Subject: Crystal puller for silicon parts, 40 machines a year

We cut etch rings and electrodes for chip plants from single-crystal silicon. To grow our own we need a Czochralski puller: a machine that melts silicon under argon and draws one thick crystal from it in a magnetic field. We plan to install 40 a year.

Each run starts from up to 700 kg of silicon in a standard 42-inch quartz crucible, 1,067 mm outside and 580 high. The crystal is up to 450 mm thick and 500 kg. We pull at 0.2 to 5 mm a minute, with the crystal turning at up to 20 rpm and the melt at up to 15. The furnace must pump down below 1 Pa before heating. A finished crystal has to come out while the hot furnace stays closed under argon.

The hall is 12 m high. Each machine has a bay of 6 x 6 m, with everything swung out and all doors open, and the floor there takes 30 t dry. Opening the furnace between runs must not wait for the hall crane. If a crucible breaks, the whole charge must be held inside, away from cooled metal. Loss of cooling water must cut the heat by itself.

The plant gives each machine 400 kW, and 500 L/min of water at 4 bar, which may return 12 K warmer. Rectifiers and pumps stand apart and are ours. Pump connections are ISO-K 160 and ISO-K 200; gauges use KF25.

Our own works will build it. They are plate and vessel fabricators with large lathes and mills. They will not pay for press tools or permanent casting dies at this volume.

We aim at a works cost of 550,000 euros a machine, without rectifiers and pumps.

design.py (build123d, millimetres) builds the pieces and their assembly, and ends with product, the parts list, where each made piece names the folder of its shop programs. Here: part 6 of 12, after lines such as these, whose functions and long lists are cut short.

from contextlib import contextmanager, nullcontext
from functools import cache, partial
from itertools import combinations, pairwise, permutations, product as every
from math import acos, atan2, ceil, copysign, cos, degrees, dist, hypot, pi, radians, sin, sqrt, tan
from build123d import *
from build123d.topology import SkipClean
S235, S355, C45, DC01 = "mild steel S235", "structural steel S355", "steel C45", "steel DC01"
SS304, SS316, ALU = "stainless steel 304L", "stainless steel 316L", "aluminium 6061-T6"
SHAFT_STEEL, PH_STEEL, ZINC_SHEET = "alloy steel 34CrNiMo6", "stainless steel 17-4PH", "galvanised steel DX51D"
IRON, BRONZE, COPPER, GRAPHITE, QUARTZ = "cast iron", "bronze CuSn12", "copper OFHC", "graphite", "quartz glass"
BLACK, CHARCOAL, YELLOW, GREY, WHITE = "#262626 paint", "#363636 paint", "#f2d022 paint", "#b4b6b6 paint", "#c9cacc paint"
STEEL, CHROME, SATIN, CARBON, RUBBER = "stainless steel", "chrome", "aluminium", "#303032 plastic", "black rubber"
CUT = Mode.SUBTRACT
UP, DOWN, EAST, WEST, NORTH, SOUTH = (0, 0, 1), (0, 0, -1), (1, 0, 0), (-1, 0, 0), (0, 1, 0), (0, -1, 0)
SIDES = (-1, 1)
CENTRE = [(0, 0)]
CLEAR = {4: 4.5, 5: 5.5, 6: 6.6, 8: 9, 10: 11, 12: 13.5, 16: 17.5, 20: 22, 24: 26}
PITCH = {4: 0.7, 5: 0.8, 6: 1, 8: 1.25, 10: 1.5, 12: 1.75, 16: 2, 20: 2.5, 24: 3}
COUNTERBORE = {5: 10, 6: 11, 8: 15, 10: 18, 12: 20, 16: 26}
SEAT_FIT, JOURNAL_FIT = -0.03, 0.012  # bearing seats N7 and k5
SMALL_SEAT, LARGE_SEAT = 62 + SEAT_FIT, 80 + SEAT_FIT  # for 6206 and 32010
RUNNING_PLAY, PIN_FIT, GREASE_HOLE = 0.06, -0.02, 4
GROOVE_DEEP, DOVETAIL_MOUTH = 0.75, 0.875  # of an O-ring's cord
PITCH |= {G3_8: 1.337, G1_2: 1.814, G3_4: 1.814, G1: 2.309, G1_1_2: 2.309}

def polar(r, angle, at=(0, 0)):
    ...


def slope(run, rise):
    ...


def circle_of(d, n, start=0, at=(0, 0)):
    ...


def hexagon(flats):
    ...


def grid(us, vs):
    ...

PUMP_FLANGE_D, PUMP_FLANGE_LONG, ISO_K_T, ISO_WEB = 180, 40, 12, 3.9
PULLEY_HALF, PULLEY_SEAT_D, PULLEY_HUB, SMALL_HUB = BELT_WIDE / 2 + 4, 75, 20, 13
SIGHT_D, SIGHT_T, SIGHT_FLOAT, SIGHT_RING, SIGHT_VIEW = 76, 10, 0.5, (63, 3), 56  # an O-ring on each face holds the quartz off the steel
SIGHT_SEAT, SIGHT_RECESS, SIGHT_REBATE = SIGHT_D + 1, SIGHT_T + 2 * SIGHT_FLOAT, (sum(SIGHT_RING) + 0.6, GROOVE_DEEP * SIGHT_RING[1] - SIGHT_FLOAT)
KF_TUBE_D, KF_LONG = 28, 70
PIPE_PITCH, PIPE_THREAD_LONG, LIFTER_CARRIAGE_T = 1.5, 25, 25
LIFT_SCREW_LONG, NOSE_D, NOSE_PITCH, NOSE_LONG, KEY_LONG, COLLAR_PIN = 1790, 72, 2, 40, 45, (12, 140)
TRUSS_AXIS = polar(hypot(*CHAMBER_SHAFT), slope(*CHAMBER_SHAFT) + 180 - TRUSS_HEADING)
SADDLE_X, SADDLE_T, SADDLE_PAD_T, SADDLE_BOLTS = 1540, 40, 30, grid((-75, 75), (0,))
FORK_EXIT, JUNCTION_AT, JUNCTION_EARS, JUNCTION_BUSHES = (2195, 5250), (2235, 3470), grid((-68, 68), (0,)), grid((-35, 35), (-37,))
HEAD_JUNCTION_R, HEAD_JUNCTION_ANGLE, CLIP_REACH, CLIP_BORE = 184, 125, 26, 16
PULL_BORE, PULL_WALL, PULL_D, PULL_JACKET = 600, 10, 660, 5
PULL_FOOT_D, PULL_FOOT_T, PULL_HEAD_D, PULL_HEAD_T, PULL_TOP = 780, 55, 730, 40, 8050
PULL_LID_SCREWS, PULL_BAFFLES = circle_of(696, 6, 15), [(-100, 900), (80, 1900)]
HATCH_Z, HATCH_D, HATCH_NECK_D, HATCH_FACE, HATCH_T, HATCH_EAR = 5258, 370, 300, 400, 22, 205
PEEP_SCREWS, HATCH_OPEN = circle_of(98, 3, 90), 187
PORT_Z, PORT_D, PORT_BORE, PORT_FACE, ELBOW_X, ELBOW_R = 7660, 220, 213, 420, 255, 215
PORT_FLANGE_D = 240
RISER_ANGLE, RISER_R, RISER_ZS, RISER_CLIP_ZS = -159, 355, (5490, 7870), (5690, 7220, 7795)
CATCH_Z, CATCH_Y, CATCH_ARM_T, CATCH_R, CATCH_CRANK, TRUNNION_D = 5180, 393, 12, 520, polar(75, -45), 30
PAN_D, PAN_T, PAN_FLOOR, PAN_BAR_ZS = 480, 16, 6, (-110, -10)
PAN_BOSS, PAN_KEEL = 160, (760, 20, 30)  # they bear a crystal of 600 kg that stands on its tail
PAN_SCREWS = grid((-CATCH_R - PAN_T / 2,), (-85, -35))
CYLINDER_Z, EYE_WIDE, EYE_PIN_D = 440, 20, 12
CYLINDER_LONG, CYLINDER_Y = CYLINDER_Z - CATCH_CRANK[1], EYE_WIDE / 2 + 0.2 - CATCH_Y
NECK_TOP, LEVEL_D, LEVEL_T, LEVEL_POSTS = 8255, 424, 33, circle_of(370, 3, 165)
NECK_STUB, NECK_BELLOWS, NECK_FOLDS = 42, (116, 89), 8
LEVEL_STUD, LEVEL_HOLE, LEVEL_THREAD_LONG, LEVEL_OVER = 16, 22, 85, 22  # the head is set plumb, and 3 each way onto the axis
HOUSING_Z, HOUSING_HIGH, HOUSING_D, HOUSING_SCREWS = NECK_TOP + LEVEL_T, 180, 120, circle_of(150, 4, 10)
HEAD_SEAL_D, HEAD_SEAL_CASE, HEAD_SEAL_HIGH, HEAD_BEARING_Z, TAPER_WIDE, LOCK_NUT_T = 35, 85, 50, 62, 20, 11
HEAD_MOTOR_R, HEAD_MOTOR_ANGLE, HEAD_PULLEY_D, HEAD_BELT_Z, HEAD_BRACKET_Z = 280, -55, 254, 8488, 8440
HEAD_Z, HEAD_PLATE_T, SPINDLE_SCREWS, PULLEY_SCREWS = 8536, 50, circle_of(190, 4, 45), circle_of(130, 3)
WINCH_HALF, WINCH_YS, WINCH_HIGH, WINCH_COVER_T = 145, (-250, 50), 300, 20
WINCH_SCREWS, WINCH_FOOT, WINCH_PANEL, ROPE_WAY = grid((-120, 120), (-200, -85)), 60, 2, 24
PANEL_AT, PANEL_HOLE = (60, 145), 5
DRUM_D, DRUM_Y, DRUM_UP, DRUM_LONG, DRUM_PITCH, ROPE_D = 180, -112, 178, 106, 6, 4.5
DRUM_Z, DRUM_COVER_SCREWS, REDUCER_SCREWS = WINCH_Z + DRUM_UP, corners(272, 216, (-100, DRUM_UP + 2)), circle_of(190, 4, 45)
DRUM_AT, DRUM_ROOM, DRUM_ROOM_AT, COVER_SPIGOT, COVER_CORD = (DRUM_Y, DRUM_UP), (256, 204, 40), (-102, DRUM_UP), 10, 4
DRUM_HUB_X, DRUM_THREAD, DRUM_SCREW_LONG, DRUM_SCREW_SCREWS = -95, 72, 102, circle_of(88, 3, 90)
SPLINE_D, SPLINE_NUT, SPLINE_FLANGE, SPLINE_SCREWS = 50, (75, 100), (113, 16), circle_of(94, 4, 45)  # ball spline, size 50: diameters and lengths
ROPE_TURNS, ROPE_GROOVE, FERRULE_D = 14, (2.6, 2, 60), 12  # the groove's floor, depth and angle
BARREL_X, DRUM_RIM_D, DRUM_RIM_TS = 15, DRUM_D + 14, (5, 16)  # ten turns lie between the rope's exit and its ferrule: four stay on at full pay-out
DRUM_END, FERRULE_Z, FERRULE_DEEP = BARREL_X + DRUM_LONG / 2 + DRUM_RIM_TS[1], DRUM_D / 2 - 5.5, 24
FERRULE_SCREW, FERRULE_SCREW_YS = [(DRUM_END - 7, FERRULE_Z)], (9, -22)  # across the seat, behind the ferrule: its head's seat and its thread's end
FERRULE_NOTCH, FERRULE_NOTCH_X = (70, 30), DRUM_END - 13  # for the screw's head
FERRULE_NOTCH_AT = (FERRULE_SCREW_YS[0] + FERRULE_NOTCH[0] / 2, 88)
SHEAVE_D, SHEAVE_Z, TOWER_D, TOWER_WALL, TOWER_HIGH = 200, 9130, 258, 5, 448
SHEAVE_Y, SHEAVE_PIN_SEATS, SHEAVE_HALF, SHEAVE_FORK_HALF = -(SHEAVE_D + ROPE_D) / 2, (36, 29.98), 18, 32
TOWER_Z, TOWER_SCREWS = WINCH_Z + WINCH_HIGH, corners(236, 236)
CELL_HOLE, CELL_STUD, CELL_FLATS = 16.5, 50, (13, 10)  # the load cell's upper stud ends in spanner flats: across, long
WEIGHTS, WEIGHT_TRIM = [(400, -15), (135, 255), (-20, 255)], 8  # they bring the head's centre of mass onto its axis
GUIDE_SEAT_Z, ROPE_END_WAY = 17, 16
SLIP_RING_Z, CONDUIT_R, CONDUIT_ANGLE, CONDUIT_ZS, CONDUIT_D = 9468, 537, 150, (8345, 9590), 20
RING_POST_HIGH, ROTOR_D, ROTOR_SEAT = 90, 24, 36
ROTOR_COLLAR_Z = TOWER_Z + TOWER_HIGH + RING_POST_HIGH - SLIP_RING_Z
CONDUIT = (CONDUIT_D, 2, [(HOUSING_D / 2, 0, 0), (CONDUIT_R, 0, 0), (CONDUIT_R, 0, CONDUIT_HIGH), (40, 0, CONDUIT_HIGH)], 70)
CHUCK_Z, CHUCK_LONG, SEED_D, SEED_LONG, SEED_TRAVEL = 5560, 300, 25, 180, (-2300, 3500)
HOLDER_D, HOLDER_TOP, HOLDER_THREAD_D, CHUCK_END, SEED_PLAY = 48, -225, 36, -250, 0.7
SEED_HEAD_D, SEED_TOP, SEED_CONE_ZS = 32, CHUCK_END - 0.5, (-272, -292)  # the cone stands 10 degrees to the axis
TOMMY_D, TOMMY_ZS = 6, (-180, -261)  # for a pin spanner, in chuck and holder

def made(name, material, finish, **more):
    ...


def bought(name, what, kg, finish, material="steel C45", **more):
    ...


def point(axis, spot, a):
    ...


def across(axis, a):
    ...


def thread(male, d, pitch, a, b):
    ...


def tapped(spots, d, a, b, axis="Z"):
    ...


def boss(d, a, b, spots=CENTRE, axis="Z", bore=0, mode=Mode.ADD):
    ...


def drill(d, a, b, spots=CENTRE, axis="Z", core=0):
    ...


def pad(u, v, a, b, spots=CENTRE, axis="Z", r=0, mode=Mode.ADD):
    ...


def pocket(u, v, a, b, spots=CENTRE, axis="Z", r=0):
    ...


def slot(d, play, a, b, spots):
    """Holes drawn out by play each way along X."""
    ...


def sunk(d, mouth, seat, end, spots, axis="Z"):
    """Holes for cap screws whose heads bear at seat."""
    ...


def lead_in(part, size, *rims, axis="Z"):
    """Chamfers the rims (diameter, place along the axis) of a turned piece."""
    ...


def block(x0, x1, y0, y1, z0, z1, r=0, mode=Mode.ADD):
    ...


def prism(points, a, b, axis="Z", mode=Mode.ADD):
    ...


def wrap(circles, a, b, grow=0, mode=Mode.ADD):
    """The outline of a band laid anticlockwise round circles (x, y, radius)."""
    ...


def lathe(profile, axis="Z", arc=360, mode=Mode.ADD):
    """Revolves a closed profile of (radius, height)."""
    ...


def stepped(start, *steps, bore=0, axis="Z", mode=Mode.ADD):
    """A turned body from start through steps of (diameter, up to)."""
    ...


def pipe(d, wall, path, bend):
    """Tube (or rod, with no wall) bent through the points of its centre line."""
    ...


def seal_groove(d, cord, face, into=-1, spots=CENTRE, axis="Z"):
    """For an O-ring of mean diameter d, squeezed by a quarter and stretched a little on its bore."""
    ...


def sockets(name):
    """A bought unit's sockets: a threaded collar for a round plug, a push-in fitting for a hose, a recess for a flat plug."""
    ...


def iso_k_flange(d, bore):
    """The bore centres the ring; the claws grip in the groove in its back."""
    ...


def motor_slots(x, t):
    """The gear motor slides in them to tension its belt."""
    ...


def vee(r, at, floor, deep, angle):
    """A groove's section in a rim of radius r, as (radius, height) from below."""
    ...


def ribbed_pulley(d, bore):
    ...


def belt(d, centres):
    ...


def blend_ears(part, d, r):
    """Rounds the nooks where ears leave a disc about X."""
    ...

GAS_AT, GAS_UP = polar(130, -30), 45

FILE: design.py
@made("Pull lid", SS316, STEEL)
def make_pull_lid():
    with BuildPart() as p:
        boss(PULL_HEAD_D, -PULL_HEAD_T, 0, bore=70)
        drill(CLEAR[12], -PULL_HEAD_T, 0, PULL_LID_SCREWS)
        drill(20, -22, 0, PULL_LID_SCREWS)
        drill(KF_TUBE_D, -PULL_HEAD_T, 0, [GAS_AT])
    return p.part


@made("Chamber saddle", SS304, WHITE)
def make_chamber_saddle():
    x, y = TRUSS_AXIS[0] - SADDLE_X, TRUSS_AXIS[1]
    with BuildPart() as p:
        prism([(-120, -60, 15), (x - 30, -60), (x, y), polar(PULL_D / 2 + 15, 165, (x, y)), (-120, 60, 15)], 0, SADDLE_T)
        drill(PULL_D, 0, SADDLE_T, [(x, y)])
        drill(CLEAR[20], 0, SADDLE_T, SADDLE_BOLTS)
    return p.part


@made("Hatch neck", SS316, STEEL)
def make_hatch_neck():
    with BuildPart() as p:
        boss(HATCH_NECK_D, 200, HATCH_FACE - HATCH_T, axis="X", bore=HATCH_NECK_D - 20)
        drill(PULL_BORE, -HATCH_D, HATCH_D)
    return p.part


HATCH_PIN_AT = (12, -HATCH_EAR)


@made("Hatch flange", SS316, STEEL)
def make_hatch_flange():
    with BuildPart() as p:
        boss(HATCH_D - 10, -HATCH_T, 0, axis="X")
        block(-HATCH_T, 0, 0, HATCH_EAR + 18, -22, 22)
        block(-HATCH_T, 0, -HATCH_EAR - 12, 0, -60, 60)
        blend_ears(p, HATCH_D - 10, 12)
        for s in SIDES:
            prism([(0, -HATCH_EAR - 12), (HATCH_T + 2, -HATCH_EAR - 12, 10), (HATCH_T + 2, -HATCH_EAR + 12, 10), (0, -HATCH_EAR + 12)], s * 30.2, s * 60)
        drill(HATCH_NECK_D - 20, -HATCH_T, 0, axis="X")
        seal_groove(316, 6, 0, axis="X")
        drill(COLLAR_PIN[0] + PIN_FIT, -60, 60, [HATCH_PIN_AT])
        drill(12, -HATCH_T, 0, [(HATCH_EAR, 0)], "X")
    return p.part


@made("Hatch door", SS316, "#e2e0dc paint")
def make_hatch_door():
    with BuildPart() as p:
        boss(HATCH_D, 0, HATCH_T, axis="X")
        prism([(0, 0), (0, -HATCH_EAR + 13), (2, -HATCH_EAR + 13), (2, -HATCH_EAR - 10, 9), (HATCH_T, -HATCH_EAR - 10, 9), (HATCH_T, 0)], -30, 30)
        pad(70, 40, 0, HATCH_T, [(HATCH_EAR - 17, 0)], "X", 15)
        blend_ears(p, HATCH_D, 6)
        stepped(0, (50, HATCH_T - SIGHT_RECESS), (SIGHT_SEAT, HATCH_T), axis="X", mode=CUT)
        seal_groove(*SIGHT_RING, HATCH_T + SIGHT_FLOAT - SIGHT_RECESS, axis="X")
        drill(6, HATCH_T - 14, HATCH_T, PEEP_SCREWS, "X")
        drill(COLLAR_PIN[0] + 0.2, -30, 30, [HATCH_PIN_AT])
        drill(CLEAR[12], 0, HATCH_T, [(HATCH_EAR, 0)], "X")
    return p.part


@bought("Hatch knob", "star knob 55 with M12 x 40 stud", 0.09, "black plastic", "PA6", threads=[thread(True, 12, 1.75, (0, 0, 0), (0, 0, -40))])
def make_hatch_knob():
    with BuildPart() as p:
        lathe([(0, -40), (6, -40), (6, 0), (13, 0), (13, 18), (28, 22, 3), (28, 38, 6), (0, 38)])
        drill(12, 15, 38, circle_of(62, 7))
    return p.part


@made("Peep ring", SS304, "#e2e0dc paint")
def make_peep_ring():
    with BuildPart() as p:
        boss(125, 0, 14, axis="X", bore=SIGHT_VIEW)
        stepped(0, SIGHT_REBATE, axis="X", mode=CUT)
        sunk(6, 14, 7, 0, PEEP_SCREWS, "X")
    return p.part


@made("Port neck", SS316, CHROME)
def make_port_neck():
    with BuildPart() as p:
        boss(PORT_D, 200, PORT_FACE - ISO_K_T, axis="X", bore=PORT_BORE)
        drill(PULL_BORE, -PORT_D, PORT_D)
    return p.part


@made("Port flange", SS316, CHROME)
def make_port_flange():
    with BuildPart() as p:
        iso_k_flange(PORT_FLANGE_D, PORT_BORE)  # ISO-K 200
    return p.part


@bought("Port ring", "ISO200 centring ring with FKM O-ring", 0.11, SATIN, ALU)
def make_port_ring():
    with BuildPart() as p:
        stepped(-2, (PORT_BORE - 0.3, 0), (232, ISO_WEB), (PORT_BORE - 0.3, ISO_WEB + 2), bore=208)
    return p.part


@bought("Port claw", "ISO-K double claw clamp M10", 0.12, STEEL, SS304)
def make_port_claw():
    grip = ISO_K_T + ISO_WEB / 2
    with BuildPart() as p:
        block(-7, 20, -10, 10, -grip - 10, grip + 10, r=3)
        block(-7, 0, -10, 10, -grip, grip, mode=CUT)
    return p.part


@bought("Port elbow", "butt-weld elbow 90 degrees, NPS 8 short radius, wall 3, one end with a tangent of 40", 5.8, CHROME, SS316)
def make_port_elbow():
    with BuildPart() as p:
        with BuildLine() as line:
            Line((ISO_K_T, 0), (ELBOW_X - ELBOW_R + ISO_K_T, 0))
            JernArc(line.line @ 1, EAST, ELBOW_R - ISO_K_T, 90)
        with BuildSketch(across("X", ISO_K_T)):
            Circle(PORT_BORE / 2 + 3)
            Circle(PORT_BORE / 2, mode=CUT)
        sweep()
    return p.part


@made("Small flange", SS316, CHROME)
def make_small_flange():
    with BuildPart() as p:
        lathe([(12, -KF_LONG), (14, -KF_LONG), (14, -4.6), (20, -3), (20, 0), (13.1, 0), (13.1, -2.5), (12, -2.5)])  # KF25
    return p.part


@bought("Vacuum gauge", "capacitance gauge 24 V, 0 to 13 kPa, with atmosphere switch, KF25 ring and clamp", 0.9, WHITE, ALU)
def make_vacuum_gauge():
    with BuildPart() as p:
        stepped(-2, (26, 0), (40, 12), axis="X")
        block(8, 60, -26, 26, -175, 22, r=8)
        boss(30, -240, -175, [(32, 0)])
        sockets("Vacuum gauge")
    return p.part


RISER = (20, 2, [(PULL_D / 2 - PULL_JACKET - 2, 0, 0), (RISER_R, 0, 0), (RISER_R, 0, RISER_ZS[0] - RISER_ZS[1])], 30)


@made("Water riser", SS304, WHITE)
def make_water_riser():
    with BuildPart() as p:
        pipe(*RISER)
    return p.part


@made("Riser clip", SS304, WHITE)
def make_riser_clip():
    with BuildPart() as p:
        prism([(PULL_D / 2 - 5, 10), (RISER_R + 8, 10), (RISER_R - 2, 92, 4), (PULL_D / 2 - 20, 84)], -22, 22)
        drill(PULL_D, -22, 22)
    return p.part


@made("Pan trunnion", SS304, CHARCOAL)
def make_pan_trunnion():
    with BuildPart() as p:
        stepped(PULL_D / 2 - 10, (84, CATCH_Y - 0.2), (TRUNNION_D - RUNNING_PLAY, CATCH_Y + CATCH_ARM_T), axis="Y")
        lead_in(p, 1, (TRUNNION_D, CATCH_Y + CATCH_ARM_T), axis="Y")
        drill(PULL_D, -60, 60)
    return p.part


@made("Pan arm", ALU, CHARCOAL)
def make_pan_arm():
    with BuildPart() as p:
        t, end = CATCH_ARM_T / 2, -CATCH_R - PAN_T - 8
        prism([(78, -76, 20), (55, 58, 50), (-60, 58, 50), (end, PAN_BAR_ZS[1]), (end, PAN_BAR_ZS[0]), (-60, -62, 100)], -t, t, "Y")
        drill(TRUNNION_D, -t, t, axis="Y")
        drill(10, -t, t, [CATCH_CRANK], "Y")
        drill(CLEAR[8], -t, t, PAN_SCREWS, "Y")
    return p.part


@made("Catch pan", ALU, CHARCOAL)
def make_catch_pan():
    with BuildPart() as p:
        boss(PAN_D, -PAN_T, 0, axis="X")
        block(-PAN_T, 0, -CATCH_Y, CATCH_Y, *PAN_BAR_ZS)
        fillet(p.edges().filter_by(Axis.X).filter_by(lambda e: abs(e.center().Y) < PAN_D / 2 and round(e.center().Z) in PAN_BAR_ZS), 12)
        pad(*PAN_KEEL[:2], -PAN_T - PAN_KEEL[2], -PAN_T, [(0, PAN_BAR_ZS[1] - PAN_KEEL[1] / 2 - 2)], "X", 6)
        drill(PAN_D - 24, PAN_FLOOR - PAN_T, 0, axis="X", core=PAN_BOSS)
        for s in SIDES:
            drill(8, s * (CATCH_Y - 28), s * CATCH_Y, [(x + CATCH_R, z) for x, z in PAN_SCREWS], "Y")
    return p.part


@made("Cylinder bracket", SS304, CHARCOAL)
def make_cylinder_bracket():
    with BuildPart() as p:
        y, eye = -CATCH_Y - CATCH_ARM_T, CATCH_CRANK[0]
        prism([(-15, 10 - PULL_D / 2), (-15, y, 6), (eye + 18, y), (eye + 18, -CATCH_Y), (15, -CATCH_Y, 8), (15, 10 - PULL_D / 2)], -20, 35)
        drill(PULL_D, -20, 35)
        drill(10, y, -CATCH_Y, [(eye, 0)], "Y")
    return p.part


PAN_CYLINDER = "air cylinder, bore 50, stroke 106, eyes at both ends, with rod lock"


@bought("Pan cylinder", PAN_CYLINDER, 1.2, "#8a8c8e paint", ALU)
def make_pan_cylinder():
    with BuildPart() as p:
        lathe([(0, -50), (28, -50, 6), (28, -325, 6), (14, -340), (0, -340)])
        prism([(-14, -50), (14, -50), (14, 14, 12), (-14, 14, 12)], -EYE_WIDE / 2, EYE_WIDE / 2, "Y")
        boss(14, 20, 42, grid((0,), (-75, -308)), "X")
        stepped(-340, (16.1, -316), (50, -189.9), mode=CUT)
        drill(EYE_PIN_D + 0.1, -EYE_WIDE, EYE_WIDE, axis="Y")
    return p.part


@bought("Pan cylinder rod", PAN_CYLINDER, 0.6, CHROME)
def make_pan_cylinder_rod():
    with BuildPart() as p:
        stepped(12, (16, CYLINDER_LONG - 316), (49.9, CYLINDER_LONG - 296))
        pad(28, 34, -EYE_WIDE / 2, EYE_WIDE / 2, [(0, 3)], "Y", 8)
        drill(EYE_PIN_D + 0.1, -EYE_WIDE, EYE_WIDE, axis="Y")
    return p.part


@bought("Eye pin", "shoulder screw 12 x 20, M10 x 12, with locking patch", 0.04, STEEL, threads=[thread(True, 10, PITCH[10], (0, 0, 0), (0, -CATCH_ARM_T, 0))])
def make_eye_pin():
    with BuildPart() as p:
        stepped(-CATCH_ARM_T, (10, 0), (EYE_PIN_D - 0.03, EYE_WIDE + 0.4), (18, EYE_WIDE + 8), axis="Y")
        prism(hexagon(6), EYE_WIDE + 3, EYE_WIDE + 8, "Y", CUT)
    return p.part


# --- Pull head


@bought("Neck bellows", "formed vacuum bellows DN80, eight folds, with weld ends", 1.5, STEEL, SS316)
def make_neck_bellows():
    with BuildPart() as p:
        (crest, root), high = NECK_BELLOWS, NECK_TOP - PULL_TOP
        pitch = (high - 2 * NECK_STUB) / NECK_FOLDS
        fold = lambda z: [(root / 2, z + 2), (crest / 2, z + 2, 5), (crest / 2, z + pitch - 2, 5), (root / 2, z + pitch - 2)]
        folds = [corner for k in range(NECK_FOLDS) for corner in fold(NECK_STUB + k * pitch)]
        lathe([(root / 2 - 4, 0), (root / 2, 0), *folds, (root / 2, high), (root / 2 - 4, high)])
    return p.part


LEVEL_POST_HIGH = HOUSING_Z + LEVEL_OVER - PULL_TOP
LEVEL_THREAD = thread(True, LEVEL_STUD, PITCH[LEVEL_STUD], (0, 0, LEVEL_POST_HIGH), (0, 0, LEVEL_POST_HIGH - LEVEL_THREAD_LONG + 6))


@made("Level post", SS304, CHROME, threads=[LEVEL_THREAD])
def make_level_post():
    """The level plate is set between two nuts on it."""
    with BuildPart() as p:
        stepped(0, (32, LEVEL_POST_HIGH - LEVEL_THREAD_LONG), (LEVEL_STUD, LEVEL_POST_HIGH))
        lead_in(p, 1.5, (LEVEL_STUD, LEVEL_POST_HIGH))
    return p.part


HEAD_JUNCTION_SCREWS = [polar(hypot(HEAD_JUNCTION_R + v, u), HEAD_JUNCTION_ANGLE + slope(HEAD_JUNCTION_R + v, u)) for u, v in JUNCTION_BUSHES]


@made("Level plate", SS316, STEEL)
def make_level_plate():
    with BuildPart() as p:
        boss(LEVEL_D, 0, LEVEL_T, bore=60)
        seal_groove(105, 5, LEVEL_T)
        drill(LEVEL_HOLE, 0, LEVEL_T, LEVEL_POSTS)
        drill(10, LEVEL_T - 26, LEVEL_T, HOUSING_SCREWS)
        sunk(6, LEVEL_T, 7, 0, HEAD_JUNCTION_SCREWS)
    return p.part


@made("Spindle housing", SS304, CHROME)
def make_spindle_housing():
    with BuildPart() as p:
        stepped(0, (172, 14), (HOUSING_D, HOUSING_HIGH))
        stepped(0, (LARGE_SEAT, HEAD_BEARING_Z + TAPER_WIDE), (72, HOUSING_HIGH - TAPER_WIDE), (LARGE_SEAT, HOUSING_HIGH), mode=CUT)
        drill(HEAD_SEAL_CASE + SEAT_FIT, 0, HEAD_SEAL_HIGH + 0.1)  # the seal is shut in between this shoulder and the plate below
        lead_in(p, 1, (HEAD_SEAL_CASE, 0), (80, HOUSING_HIGH), (HOUSING_D, HOUSING_HIGH))
        drill(CLEAR[10], 0, 14, HOUSING_SCREWS)
    return p.part


@bought("Head seal", f"ferrofluid vacuum seal cartridge {HEAD_SEAL_D} x {HEAD_SEAL_CASE} x {HEAD_SEAL_HIGH}, O-rings on its case", 1.3, STEEL, SS304)
def make_head_seal():
    with BuildPart() as p:
        boss(HEAD_SEAL_CASE, 0, HEAD_SEAL_HIGH, bore=HEAD_SEAL_D + 0.2)
    return p.part


SPINDLE_JOURNAL, SPINDLE_RELIEF = 50 + JOURNAL_FIT, (37.5, HEAD_BEARING_Z - 1, HEAD_BEARING_Z + 4)
SPINDLE_THREAD = thread(True, 40, PIPE_PITCH, (0, 0, HEAD_SEAL_HIGH + 1), (0, 0, SPINDLE_RELIEF[1]))  # for a lock nut KMK 8


@made("Head spindle", SS316, SATIN, threads=[SPINDLE_THREAD])
def make_head_spindle():
    """Head and crystal, 9 kN, hang on the upper of two tapered roller bearings; a lock nut under the lower one takes out the play."""
    top, journal = HEAD_Z - HOUSING_Z, SPINDLE_JOURNAL
    flange = HEAD_BELT_Z + PULLEY_HALF - HOUSING_Z
    with BuildPart() as p:
        nose = (HEAD_SEAL_D - 0.04, HEAD_SEAL_HIGH + 1), (SPINDLE_THREAD["d"], SPINDLE_RELIEF[1]), SPINDLE_RELIEF[::2]
        stepped(2, *nose, (journal, HOUSING_HIGH), (58, HOUSING_HIGH + 3), (69.96, flange), (240, top), bore=ROPE_END_WAY)
        drill(ROPE_WAY, GUIDE_SEAT_Z, top)
        lead_in(p, 1, (HEAD_SEAL_D, 2), (journal, SPINDLE_RELIEF[2]), (70, HOUSING_HIGH + 3), (240, top))
        drill(12, flange, top, SPINDLE_SCREWS)
        drill(10, flange, flange + 22, PULLEY_SCREWS)
    return p.part


@made("Rope guide", "PEEK", "#b9a582 plastic")
def make_rope_guide():
    """Clips over the rope by its slit and drops onto the spindle's shoulder; it comes out with the rope, whose stud and ferrule pass the bore."""
    with BuildPart() as p:
        boss(ROPE_WAY - 0.2, 0, 20, bore=ROPE_D + 1.5)
        block(0, ROPE_WAY, -2, 2, 0, 20, mode=CUT)
    return p.part


@made("Head pulley", C45, "blackened steel")
def make_head_pulley():
    with BuildPart() as p:
        ribbed_pulley(HEAD_PULLEY_D, 70)
        lead_in(p, 1, (70, PULLEY_HALF))
        drill(152, -PULLEY_HALF, 11 - PULLEY_HALF)
        drill(CLEAR[10], -PULLEY_HALF, PULLEY_HALF, PULLEY_SCREWS)
    return p.part


@bought("Head belt", "ribbed belt 6PK 1090", 0.12, RUBBER, "rubber CR")
def make_head_belt():
    with BuildPart() as p:
        belt(HEAD_PULLEY_D, HEAD_MOTOR_R)
    return p.part


@made("Head motor bracket", SS304, CHARCOAL)
def make_head_motor_bracket():
    with BuildPart() as p:
        prism([(40, -50), (HEAD_MOTOR_R + 75, -75, 15), (HEAD_MOTOR_R + 75, 75, 15), (40, 50)], 0, 15)
        drill(HOUSING_D, 0, 15)
        motor_slots(HEAD_MOTOR_R, 15)
    return p.part


@made("Head plate", ALU, CHARCOAL)
def make_head_plate():
    with BuildPart() as p:
        prism([(-390, -275, 60), (290, -275, 60), (500, -15, 80), (200, 330, 80), (-85, 330, 80), (-200, 130, 60), (-390, 130, 60)], 0, HEAD_PLATE_T)
        drill(ROPE_WAY, 0, HEAD_PLATE_T)
        seal_groove(63, 3, HEAD_PLATE_T)
        seal_groove(63, 3, 0, 1)
        drill(CLEAR[12], 0, HEAD_PLATE_T, SPINDLE_SCREWS + WINCH_SCREWS)
        drill(20, HEAD_PLATE_T - 15, HEAD_PLATE_T, SPINDLE_SCREWS)
        drill(20, 0, 15, WINCH_SCREWS)
        slot(CLEAR[12], WEIGHT_TRIM, 0, HEAD_PLATE_T, WEIGHTS)
        slot(COUNTERBORE[12] + 1, WEIGHT_TRIM, 0, 15, WEIGHTS)
        drill(6, HEAD_PLATE_T - 18, HEAD_PLATE_T, grid((-330,), (50, 100)))
    return p.part


@made("Winch housing", ALU, GREY)
def make_winch_housing():
    (y0, y1), x, (wide, high, r) = WINCH_YS, WINCH_HALF, DRUM_ROOM
    with BuildPart() as p:
        block(-x, x, y0, y1, WINCH_FOOT, WINCH_HIGH)
        block(8 - x, x - 8, y0 + 28, y1 - 8, 0, WINCH_FOOT, r=12)
        pocket(wide, high, -x, x, [DRUM_ROOM_AT], "X", r)
        drill(150, y0, y0 + WINCH_PANEL, [PANEL_AT], "Y")
        drill(PANEL_HOLE, y0, y0 + 8, circle_of(100, 4, 45, PANEL_AT), "Y")
        drill(ROPE_WAY, 0, DRUM_UP)
        pocket(30, 230, DRUM_UP, WINCH_HIGH, [(0, SHEAVE_Y)], r=14)
        seal_groove(250, 5, WINCH_HIGH, spots=[(0, SHEAVE_Y)])
        drill(12, 0, 32, WINCH_SCREWS)
        drill(8, WINCH_HIGH - 24, WINCH_HIGH, [(u, SHEAVE_Y + v) for u, v in TOWER_SCREWS])
        for s in SIDES:
            drill(8, s * (x - 20), s * x, DRUM_COVER_SCREWS, "X")
    return p.part


def winch_cover(s):
    """A spigot centres it in the housing, and its seal lies in a groove round the spigot."""
    (wide, high, r), groove, floor = DRUM_ROOM, 1.3 * COVER_CORD, GROOVE_DEEP * COVER_CORD
    block(0, s * WINCH_COVER_T, *WINCH_YS, WINCH_FOOT, WINCH_HIGH)
    pocket(wide + 2 * groove, high + 2 * groove, 0, s * floor, [DRUM_ROOM_AT], "X", r + groove)
    pad(wide - 0.1, high - 0.1, s * floor, -s * COVER_SPIGOT, [DRUM_ROOM_AT], "X", r - 0.05)
    drill(CLEAR[8], 0, s * WINCH_COVER_T, DRUM_COVER_SCREWS, "X")


@bought("Cover seal", "O-ring 270 x 4, FKM", 0.02, RUBBER, "rubber FKM")
def make_cover_seal():
    wide, high, r = DRUM_ROOM
    with BuildPart() as p:
        with BuildSketch(Plane.YZ, mode=Mode.PRIVATE) as line:
            RectangleRounded(wide + COVER_CORD, high + COVER_CORD, r + COVER_CORD / 2)
        path = Plane.YZ * line.sketch_local.wire()
        with BuildSketch(Plane(path @ 0, z_dir=path % 0)):
            Circle(COVER_CORD / 2)
        sweep(path=path)
    return p.part


@made("Drive cover", ALU, GREY)
def make_drive_cover():
    with BuildPart() as p:
        winch_cover(-1)
        drill(48, -WINCH_COVER_T, 0, [DRUM_AT], "X")
        drill(SMALL_SEAT, -6, COVER_SPIGOT, [DRUM_AT], "X")
        seal_groove(105, 5, -WINCH_COVER_T, 1, [DRUM_AT], "X")
        drill(10, -WINCH_COVER_T, 3, [(DRUM_Y + u, DRUM_UP + v) for u, v in REDUCER_SCREWS], "X")
    return p.part


@made("Nut cover", ALU, GREY)
def make_nut_cover():
    with BuildPart() as p:
        winch_cover(1)
        drill(SMALL_SEAT, -COVER_SPIGOT, 6, [DRUM_AT], "X")
        drill(48, 6, 9, [DRUM_AT], "X")
        drill(6, -COVER_SPIGOT, 5, [(DRUM_Y + u, DRUM_UP + v) for u, v in DRUM_SCREW_SCREWS], "X")
    return p.part


TRAVERSE_THREAD = thread(True, DRUM_THREAD, DRUM_PITCH, (-DRUM_SCREW_LONG, 0, 0), (-30, 0, 0))
DRUM_NUT_THREAD = thread(False, DRUM_THREAD, DRUM_PITCH, (-DRUM_HUB_X, 0, 0), (22, 0, 0))


@made("Drum screw", BRONZE, "bronze", threads=[TRAVERSE_THREAD])
def make_drum_screw():
    """It stands still: the drum screws itself along it, so that the rope always leaves under the sheave."""
    with BuildPart() as p:
        stepped(-DRUM_SCREW_LONG, (DRUM_THREAD, -30), (DRUM_THREAD - 8, -12), (108, 0), bore=SPLINE_D + 2, axis="X")
        sunk(6, -12, -5, 0, DRUM_SCREW_SCREWS, "X")
    return p.part


BALL_SPLINE = "ball spline size 50 with flanged nut, stainless, vacuum grease, 1100 Nm running and 1900 Nm at rest, shaft ends machined"
SPLINE_TRACKS = circle_of(SPLINE_D, 4)


@bought("Drum shaft", BALL_SPLINE, 5.4, STEEL, "stainless steel 440C")
def make_drum_shaft():
    inside = WINCH_HALF - COVER_SPIGOT
    with BuildPart() as p:
        stepped(-390, (29.98, -inside - 16), (30 + JOURNAL_FIT, -inside), (38, 3 - inside), (SPLINE_D, inside - 3), (38, inside), (30 + JOURNAL_FIT, inside + 17), axis="X")
        lead_in(p, 1, (30, -390), (30, inside + 17), axis="X")
        drill(8, -inside, inside, SPLINE_TRACKS, "X")
    return p.part


@bought("Spline nut", BALL_SPLINE, 2.4, STEEL, "stainless steel 440C")
def make_spline_nut():
    """Its balls carry the 540 Nm of a full crystal while the drum travels."""
    with BuildPart() as p:
        stepped(0, SPLINE_FLANGE, (SPLINE_NUT[0] - 0.03, SPLINE_NUT[1]), bore=SPLINE_D + 0.1, axis="X")
        boss(7.9, 0, SPLINE_NUT[1], SPLINE_TRACKS, "X")
        sunk(10, 0, 10.5, SPLINE_FLANGE[1], SPLINE_SCREWS, "X")
    return p.part


@made("Seed drum", SS304, STEEL, threads=[DRUM_NUT_THREAD])
def make_seed_drum():
    w, grooved, (_, deep, _) = DRUM_LONG / 2, ROPE_TURNS * DRUM_PITCH / 2, ROPE_GROOVE
    start = BARREL_X - (ROPE_TURNS + 1) * DRUM_PITCH / 2
    with BuildPart() as turn:
        with BuildSketch(Plane((0, 0, 0), SOUTH, UP)):
            Polygon(*vee(DRUM_D / 2 + deep + 0.5, 0, ROPE_GROOVE[0], deep + 0.5, ROPE_GROOVE[2]), align=None)
        sweep(path=Plane((0, 0, 0), SOUTH, EAST) * Edge.make_helix(DRUM_PITCH, DRUM_PITCH, DRUM_D / 2), is_frenet=True)
    with BuildPart() as p:
        barrel = (120, -w - DRUM_RIM_TS[0]), (DRUM_RIM_D, -w), (DRUM_D - 1, -grooved), (DRUM_D + 2 * deep, grooved), (DRUM_D - 1, w)
        face, relief = DRUM_HUB_X + SPLINE_FLANGE[1], DRUM_NUT_THREAD["to"][0]
        stepped(face, *((d, BARREL_X + x) for d, x in barrel), (DRUM_RIM_D, DRUM_END), (100, -DRUM_HUB_X), axis="X")
        for k in range(ROPE_TURNS + 1):
            add(Pos(start + k * DRUM_PITCH, 0) * turn.part, mode=CUT)
        stepped(face, (SPLINE_NUT[0], relief), (DRUM_THREAD, -DRUM_HUB_X), axis="X", mode=CUT)
        drill(10, face, face + 35, SPLINE_SCREWS, "X")
        drill(FERRULE_D, DRUM_END - FERRULE_DEEP, DRUM_END, [(0, FERRULE_Z)], "X")  # the rope's ferrule slides in endwise, the rope through a slit in the rim
        pocket(ROPE_D + 1.5, 16, BARREL_X + w, DRUM_END, [(0, FERRULE_Z + 8)], "X")
        pocket(*FERRULE_NOTCH, FERRULE_NOTCH_X, DRUM_END, [FERRULE_NOTCH_AT], "X", 5)
        drill(CLEAR[6], 0, FERRULE_SCREW_YS[0], FERRULE_SCREW, "Y")
        drill(6, 0, FERRULE_SCREW_YS[1], FERRULE_SCREW, "Y")
    return p.part

WINCH_MOTOR = "servo worm gear motor 750 W with brake, 2000:1, vacuum-sealed hollow shaft with clamp hub"


@bought("Winch motor", WINCH_MOTOR, 52, "#1c1c1c paint", IRON)
def make_winch_motor():
    worm = [(-180, 78)]
    with BuildPart() as p:
        stepped(-272, (90, -262), (190, -250), (150, -20), (236, 0), axis="X")
        pad(260, 310, -250, -105, [(0, -23)], "X", 20)
        boss(86, -150, 150, worm, "Y")
        pad(80, 80, 150, 330, worm, "Y", 12)
        boss(62, -285, -250, [(85, 95)], "X")
        drill(12, -262, -250, circle_of(160, 8, 22.5), "X")
        drill(135, -262, -256, axis="X", core=100)
        drill(9, -130, -118, grid((-205, -150), (-110, -70, -30)), "Y")
        sunk(10, -20, -17, 0, REDUCER_SCREWS, "X")
        drill(50.1, -230, 0, axis="X")
        sockets("Winch motor")
    return p.part


@bought("Winch hub", WINCH_MOTOR, 2.2, STEEL)
def make_winch_hub():
    with BuildPart() as p:
        boss(50, -230, -2, axis="X", bore=29.98)
    return p.part


@bought("Weighing amplifier", "load cell amplifier 24 V 3 W in a flanged box", 1.4, "#77797b paint", ALU)
def make_weighing_amplifier():
    with BuildPart() as p:
        block(-90, -15, 0, 150, 0, 155, r=5)
        block(-20, 12, 0, 80, 0, 4)
        drill(CLEAR[6], 0, 4, grid((0,), (15, 65)))
        sockets("Weighing amplifier")
    return p.part


@made("Counterweight", SS304, CHROME)
def make_counterweight():
    with BuildPart() as p:
        boss(135, 0, 295)
        lead_in(p, 2, (135, 0), (135, 295))
        drill(12, 0, 32)
        drill(12, 270, 295)  # for an eye bolt
    return p.part


@made("Tower flange", SS304, WHITE)
def make_tower_flange():
    with BuildPart() as p:
        pad(270, 270, 0, 15, r=15)
        drill(TOWER_D - 22, 0, 15)
        drill(CLEAR[8], 0, 15, TOWER_SCREWS)
    return p.part


@made("Tower tube", SS304, WHITE)
def make_tower_tube():
    with BuildPart() as p:
        boss(TOWER_D, 0, TOWER_HIGH - 35, bore=TOWER_D - 2 * TOWER_WALL)
    return p.part


@made("Tower lid", SS304, WHITE)
def make_tower_lid():
    with BuildPart() as p:
        boss(TOWER_D, -20, 0, bore=CELL_HOLE)
        drill(67, -20, 3 * GROOVE_DEEP - 20)  # air presses the load cell's seal outward
    return p.part


CELL_THREADS = [thread(True, 16, PITCH[16], (0, 0, a), (0, 0, b)) for a, b in ((0, CELL_STUD - CELL_FLATS[1]), (-45, -61))]


@bought("Load cell", "tension load cell 20 kN, welded tight, M16 studs, flats and socket on the upper one", 0.85, STEEL, SS304, threads=CELL_THREADS)
def make_load_cell():
    """The fork is screwed tight against it. It is turned by its flats until the rope hangs on the pull axis, and locked by the nut on the lid."""
    flats, long = CELL_FLATS
    with BuildPart() as p:
        stepped(-61, (16, -45), (50, -8), (76, 0), (16, CELL_STUD))
        pocket(4, 16, CELL_STUD - long, CELL_STUD, [(s * (flats / 2 + 2), 0) for s in SIDES])
        sockets("Load cell")
    return p.part


@made("Sheave fork", SS304, STEEL)
def make_sheave_fork():
    top = TOWER_Z + TOWER_HIGH - 65 - SHEAVE_Z
    with BuildPart() as p:
        block(-SHEAVE_FORK_HALF, SHEAVE_FORK_HALF, -25, 25, -28, top)
        pocket(2 * SHEAVE_HALF + 4, 2 * (top - 25), -25, 25, axis="Y", r=7.5)
        for s, seat in zip(SIDES, SHEAVE_PIN_SEATS):
            drill(seat, 0, s * SHEAVE_FORK_HALF, axis="X")
        drill(16, top - 35, top)
    return p.part


@made("Sheave", SS304, STEEL)
def make_sheave():
    """Two bearings 6206 side by side share the 12 kN of both falls."""
    r, seat, w = SHEAVE_D / 2, SMALL_SEAT / 2, SHEAVE_HALF
    with BuildPart() as p:
        lathe([(seat, -w), (r + 7, -w), (r + 7, -5), (r, -1.5), (r, 1.5), (r + 7, 5), (r + 7, w), (27, w), (27, w - 2), (seat, w - 2)], "X")
        lead_in(p, 1, (62, -w), axis="X")
    return p.part


@made("Sheave pin", PH_STEEL, STEEL)
def make_sheave_pin():
    head, shoulder, end = SHEAVE_PIN_SEATS[0] + 0.06, 2 - SHEAVE_HALF, SHEAVE_FORK_HALF
    with BuildPart() as p:
        stepped(-end, (head, shoulder), (30 + JOURNAL_FIT, end), axis="X")
        lead_in(p, 1, (30, end), (head, shoulder), axis="X")
    return p.part


CHUCK_THREAD = thread(True, HOLDER_THREAD_D, 2, (0, 0, CHUCK_END), (0, 0, HOLDER_TOP - 4))
HOLDER_THREAD = thread(False, HOLDER_THREAD_D, 2, (0, 0, HOLDER_TOP), (0, 0, CHUCK_END - 4))


@made("Seed chuck", "molybdenum", STEEL, threads=[CHUCK_THREAD])
def make_seed_chuck():
    with BuildPart() as p:
        lathe([(0, 0), (10, 0), (35, -40), (35, HOLDER_TOP + 25), (HOLDER_D / 2, HOLDER_TOP), (0, HOLDER_TOP)])
        stepped(CHUCK_END, (HOLDER_THREAD_D, HOLDER_TOP - 4), (HOLDER_THREAD_D - 3, HOLDER_TOP))
        lead_in(p, 1, (HOLDER_THREAD_D, CHUCK_END))
        drill(10, -32, 0)  # for the stud that is swaged onto the rope
        drill(TOMMY_D, -HOLDER_D, HOLDER_D, [(0, TOMMY_ZS[0])], "X")
    return p.part


@bought("Seed", f"silicon seed crystal {SEED_D} x {SEED_LONG}, with a ground and etched cone head of {SEED_HEAD_D}", 0.23, "#5a5f66 plastic", "crystal silicon")
def make_seed():
    (high, low), tip = SEED_CONE_ZS, SEED_TOP - SEED_LONG
    with BuildPart() as p:
        lathe([(0, tip), (SEED_D / 2, tip), (SEED_D / 2, low), (SEED_HEAD_D / 2, high), (SEED_HEAD_D / 2, SEED_TOP), (0, SEED_TOP)])
    return p.part


@made("Seed holder", "molybdenum", STEEL, threads=[HOLDER_THREAD])
def make_seed_holder():
    """The seed drops in from above and hangs in the cone: 600 kg press on it with 21 MPa at most, and pull its shank with 12."""
    (high, low), floor = SEED_CONE_ZS, HOLDER_THREAD["to"][2]
    mouth, room, up = (SEED_D + SEED_PLAY) / 2, (SEED_HEAD_D + SEED_PLAY) / 2, SEED_PLAY * (high - low) / (SEED_HEAD_D - SEED_D)
    with BuildPart() as p:
        boss(HOLDER_D, -CHUCK_LONG, HOLDER_TOP)
        lathe([(0, -CHUCK_LONG), (mouth, -CHUCK_LONG), (mouth, low + up), (room, high + up), (room, floor), (0, floor)], mode=CUT)
        drill(HOLDER_THREAD_D, floor, HOLDER_TOP)
        drill(TOMMY_D, -HOLDER_D, HOLDER_D, [(0, TOMMY_ZS[1])], "X")  # it also vents the room over the seed
    return p.part


@made("Slip ring post", SS304, WHITE, threads=tapped(CENTRE, ROTOR_D, RING_POST_HIGH, RING_POST_HIGH - ROTOR_SEAT))
def make_slip_ring_post():
    with BuildPart() as p:
        boss(48, 0, RING_POST_HIGH, bore=ROTOR_D - PITCH[ROTOR_D])
        drill(ROTOR_D, RING_POST_HIGH - ROTOR_SEAT, RING_POST_HIGH)
        lead_in(p, 1, (48, RING_POST_HIGH))
        drill(18, 0, 24, [(0, 30)], "Y")  # for the rotor's leads
    return p.part


SLIP_RING = "slip ring, 24 ways, 10 A"


@bought("Slip ring", SLIP_RING, 0.7, CHROME, ALU, threads=tapped(grid((-22, 22), (0,)), 6, 107, 89))
def make_slip_ring():
    with BuildPart() as p:
        boss(64, 0, 107)
        drill(24.1, 0, 80)
        drill(6, 89, 107, grid((-22, 22), (0,)))
        sockets("Slip ring")
    return p.part


@bought("Slip ring rotor", SLIP_RING, 0.3, CHROME, SS304, threads=[thread(True, ROTOR_D, PITCH[ROTOR_D], (0, 0, ROTOR_COLLAR_Z), (0, 0, -75))])
def make_slip_ring_rotor():
    with BuildPart() as p:
        boss(ROTOR_D, -75, 80)
        prism(hexagon(30), ROTOR_COLLAR_Z, ROTOR_COLLAR_Z + 8)
        drill(14, -75, -55)
    return p.part


@made("Conduit plate", SS304, CHROME)
def make_conduit_plate():
    with BuildPart() as p:
        block(-60, 110, -32, 32, 0, 5, r=10)
        drill(CLEAR[6], 0, 5, grid((-22, 22), (0,)))
    return p.part


@made("Head conduit", SS304, CHROME)
def make_head_conduit():
    with BuildPart() as p:
        pipe(*CONDUIT)
    return p.part


@bought("Conduit clip", "cable clip for 20 tube", 0.012, "black plastic", "PA6")
def make_conduit_clip():
    with BuildPart() as p:
        wrap([(0, 0, 14), (CLIP_REACH, 0, 11)], -7, 7)
        drill(CONDUIT_D, -7, 7)
        drill(CLIP_BORE, -7, 7, [(CLIP_REACH, 0)])
        block(-15, 0, -CONDUIT_D / 2, CONDUIT_D / 2, -7, 7, mode=CUT)
    return p.part


# --- Assembly. Each put() places copies, gives them their body and joins, and is a step of the order.
PLACES, BOXES, BODIES, JOINS, STEPS, BODY = {}, {}, {"frame": []}, [], [[]], ["frame"]
JOINTS, STOPS, COUPLES, LOOPS, DRIVES, SPRINGS, CABLES, HARNESSES = [], [], [], [], [], [], [], []
HERE = Location()


def spot_of(place, at=(0, 0, 0)):
    return [round(v, 3) for v in (place * Pos(at)).position]


def way_of(place, way):
    return [round(v, 6) for v in (place * Pos(way)).position - place.position]


def several(places):
    return [places] if isinstance(places, Location) else list(places)


def on(places, *locals_):
    return [place * local for place in several(places) for local in locals_]


def facing(face, a, spot=(0, 0)):
    """A place on a piece's face, with its Z out of that face."""
    turn = {"+Z": (0, 0, 0), "-Z": (180, 0, 0), "+X": (0, 90, 0), "-X": (0, -90, 0), "+Y": (-90, 0, 0), "-Y": (90, 0, 0)}[face]
    return Pos(point(face[1], spot, a)) * Rot(*turn)


def yaw(angle):
    return Rot(0, 0, angle)


def raked(at, run, rise, heading=0):
    return Pos(at) * yaw(heading) * Rot(0, -slope(run, rise), 0)


def upright(x, y, z):
    return raked((x, y, z), 0, 1)
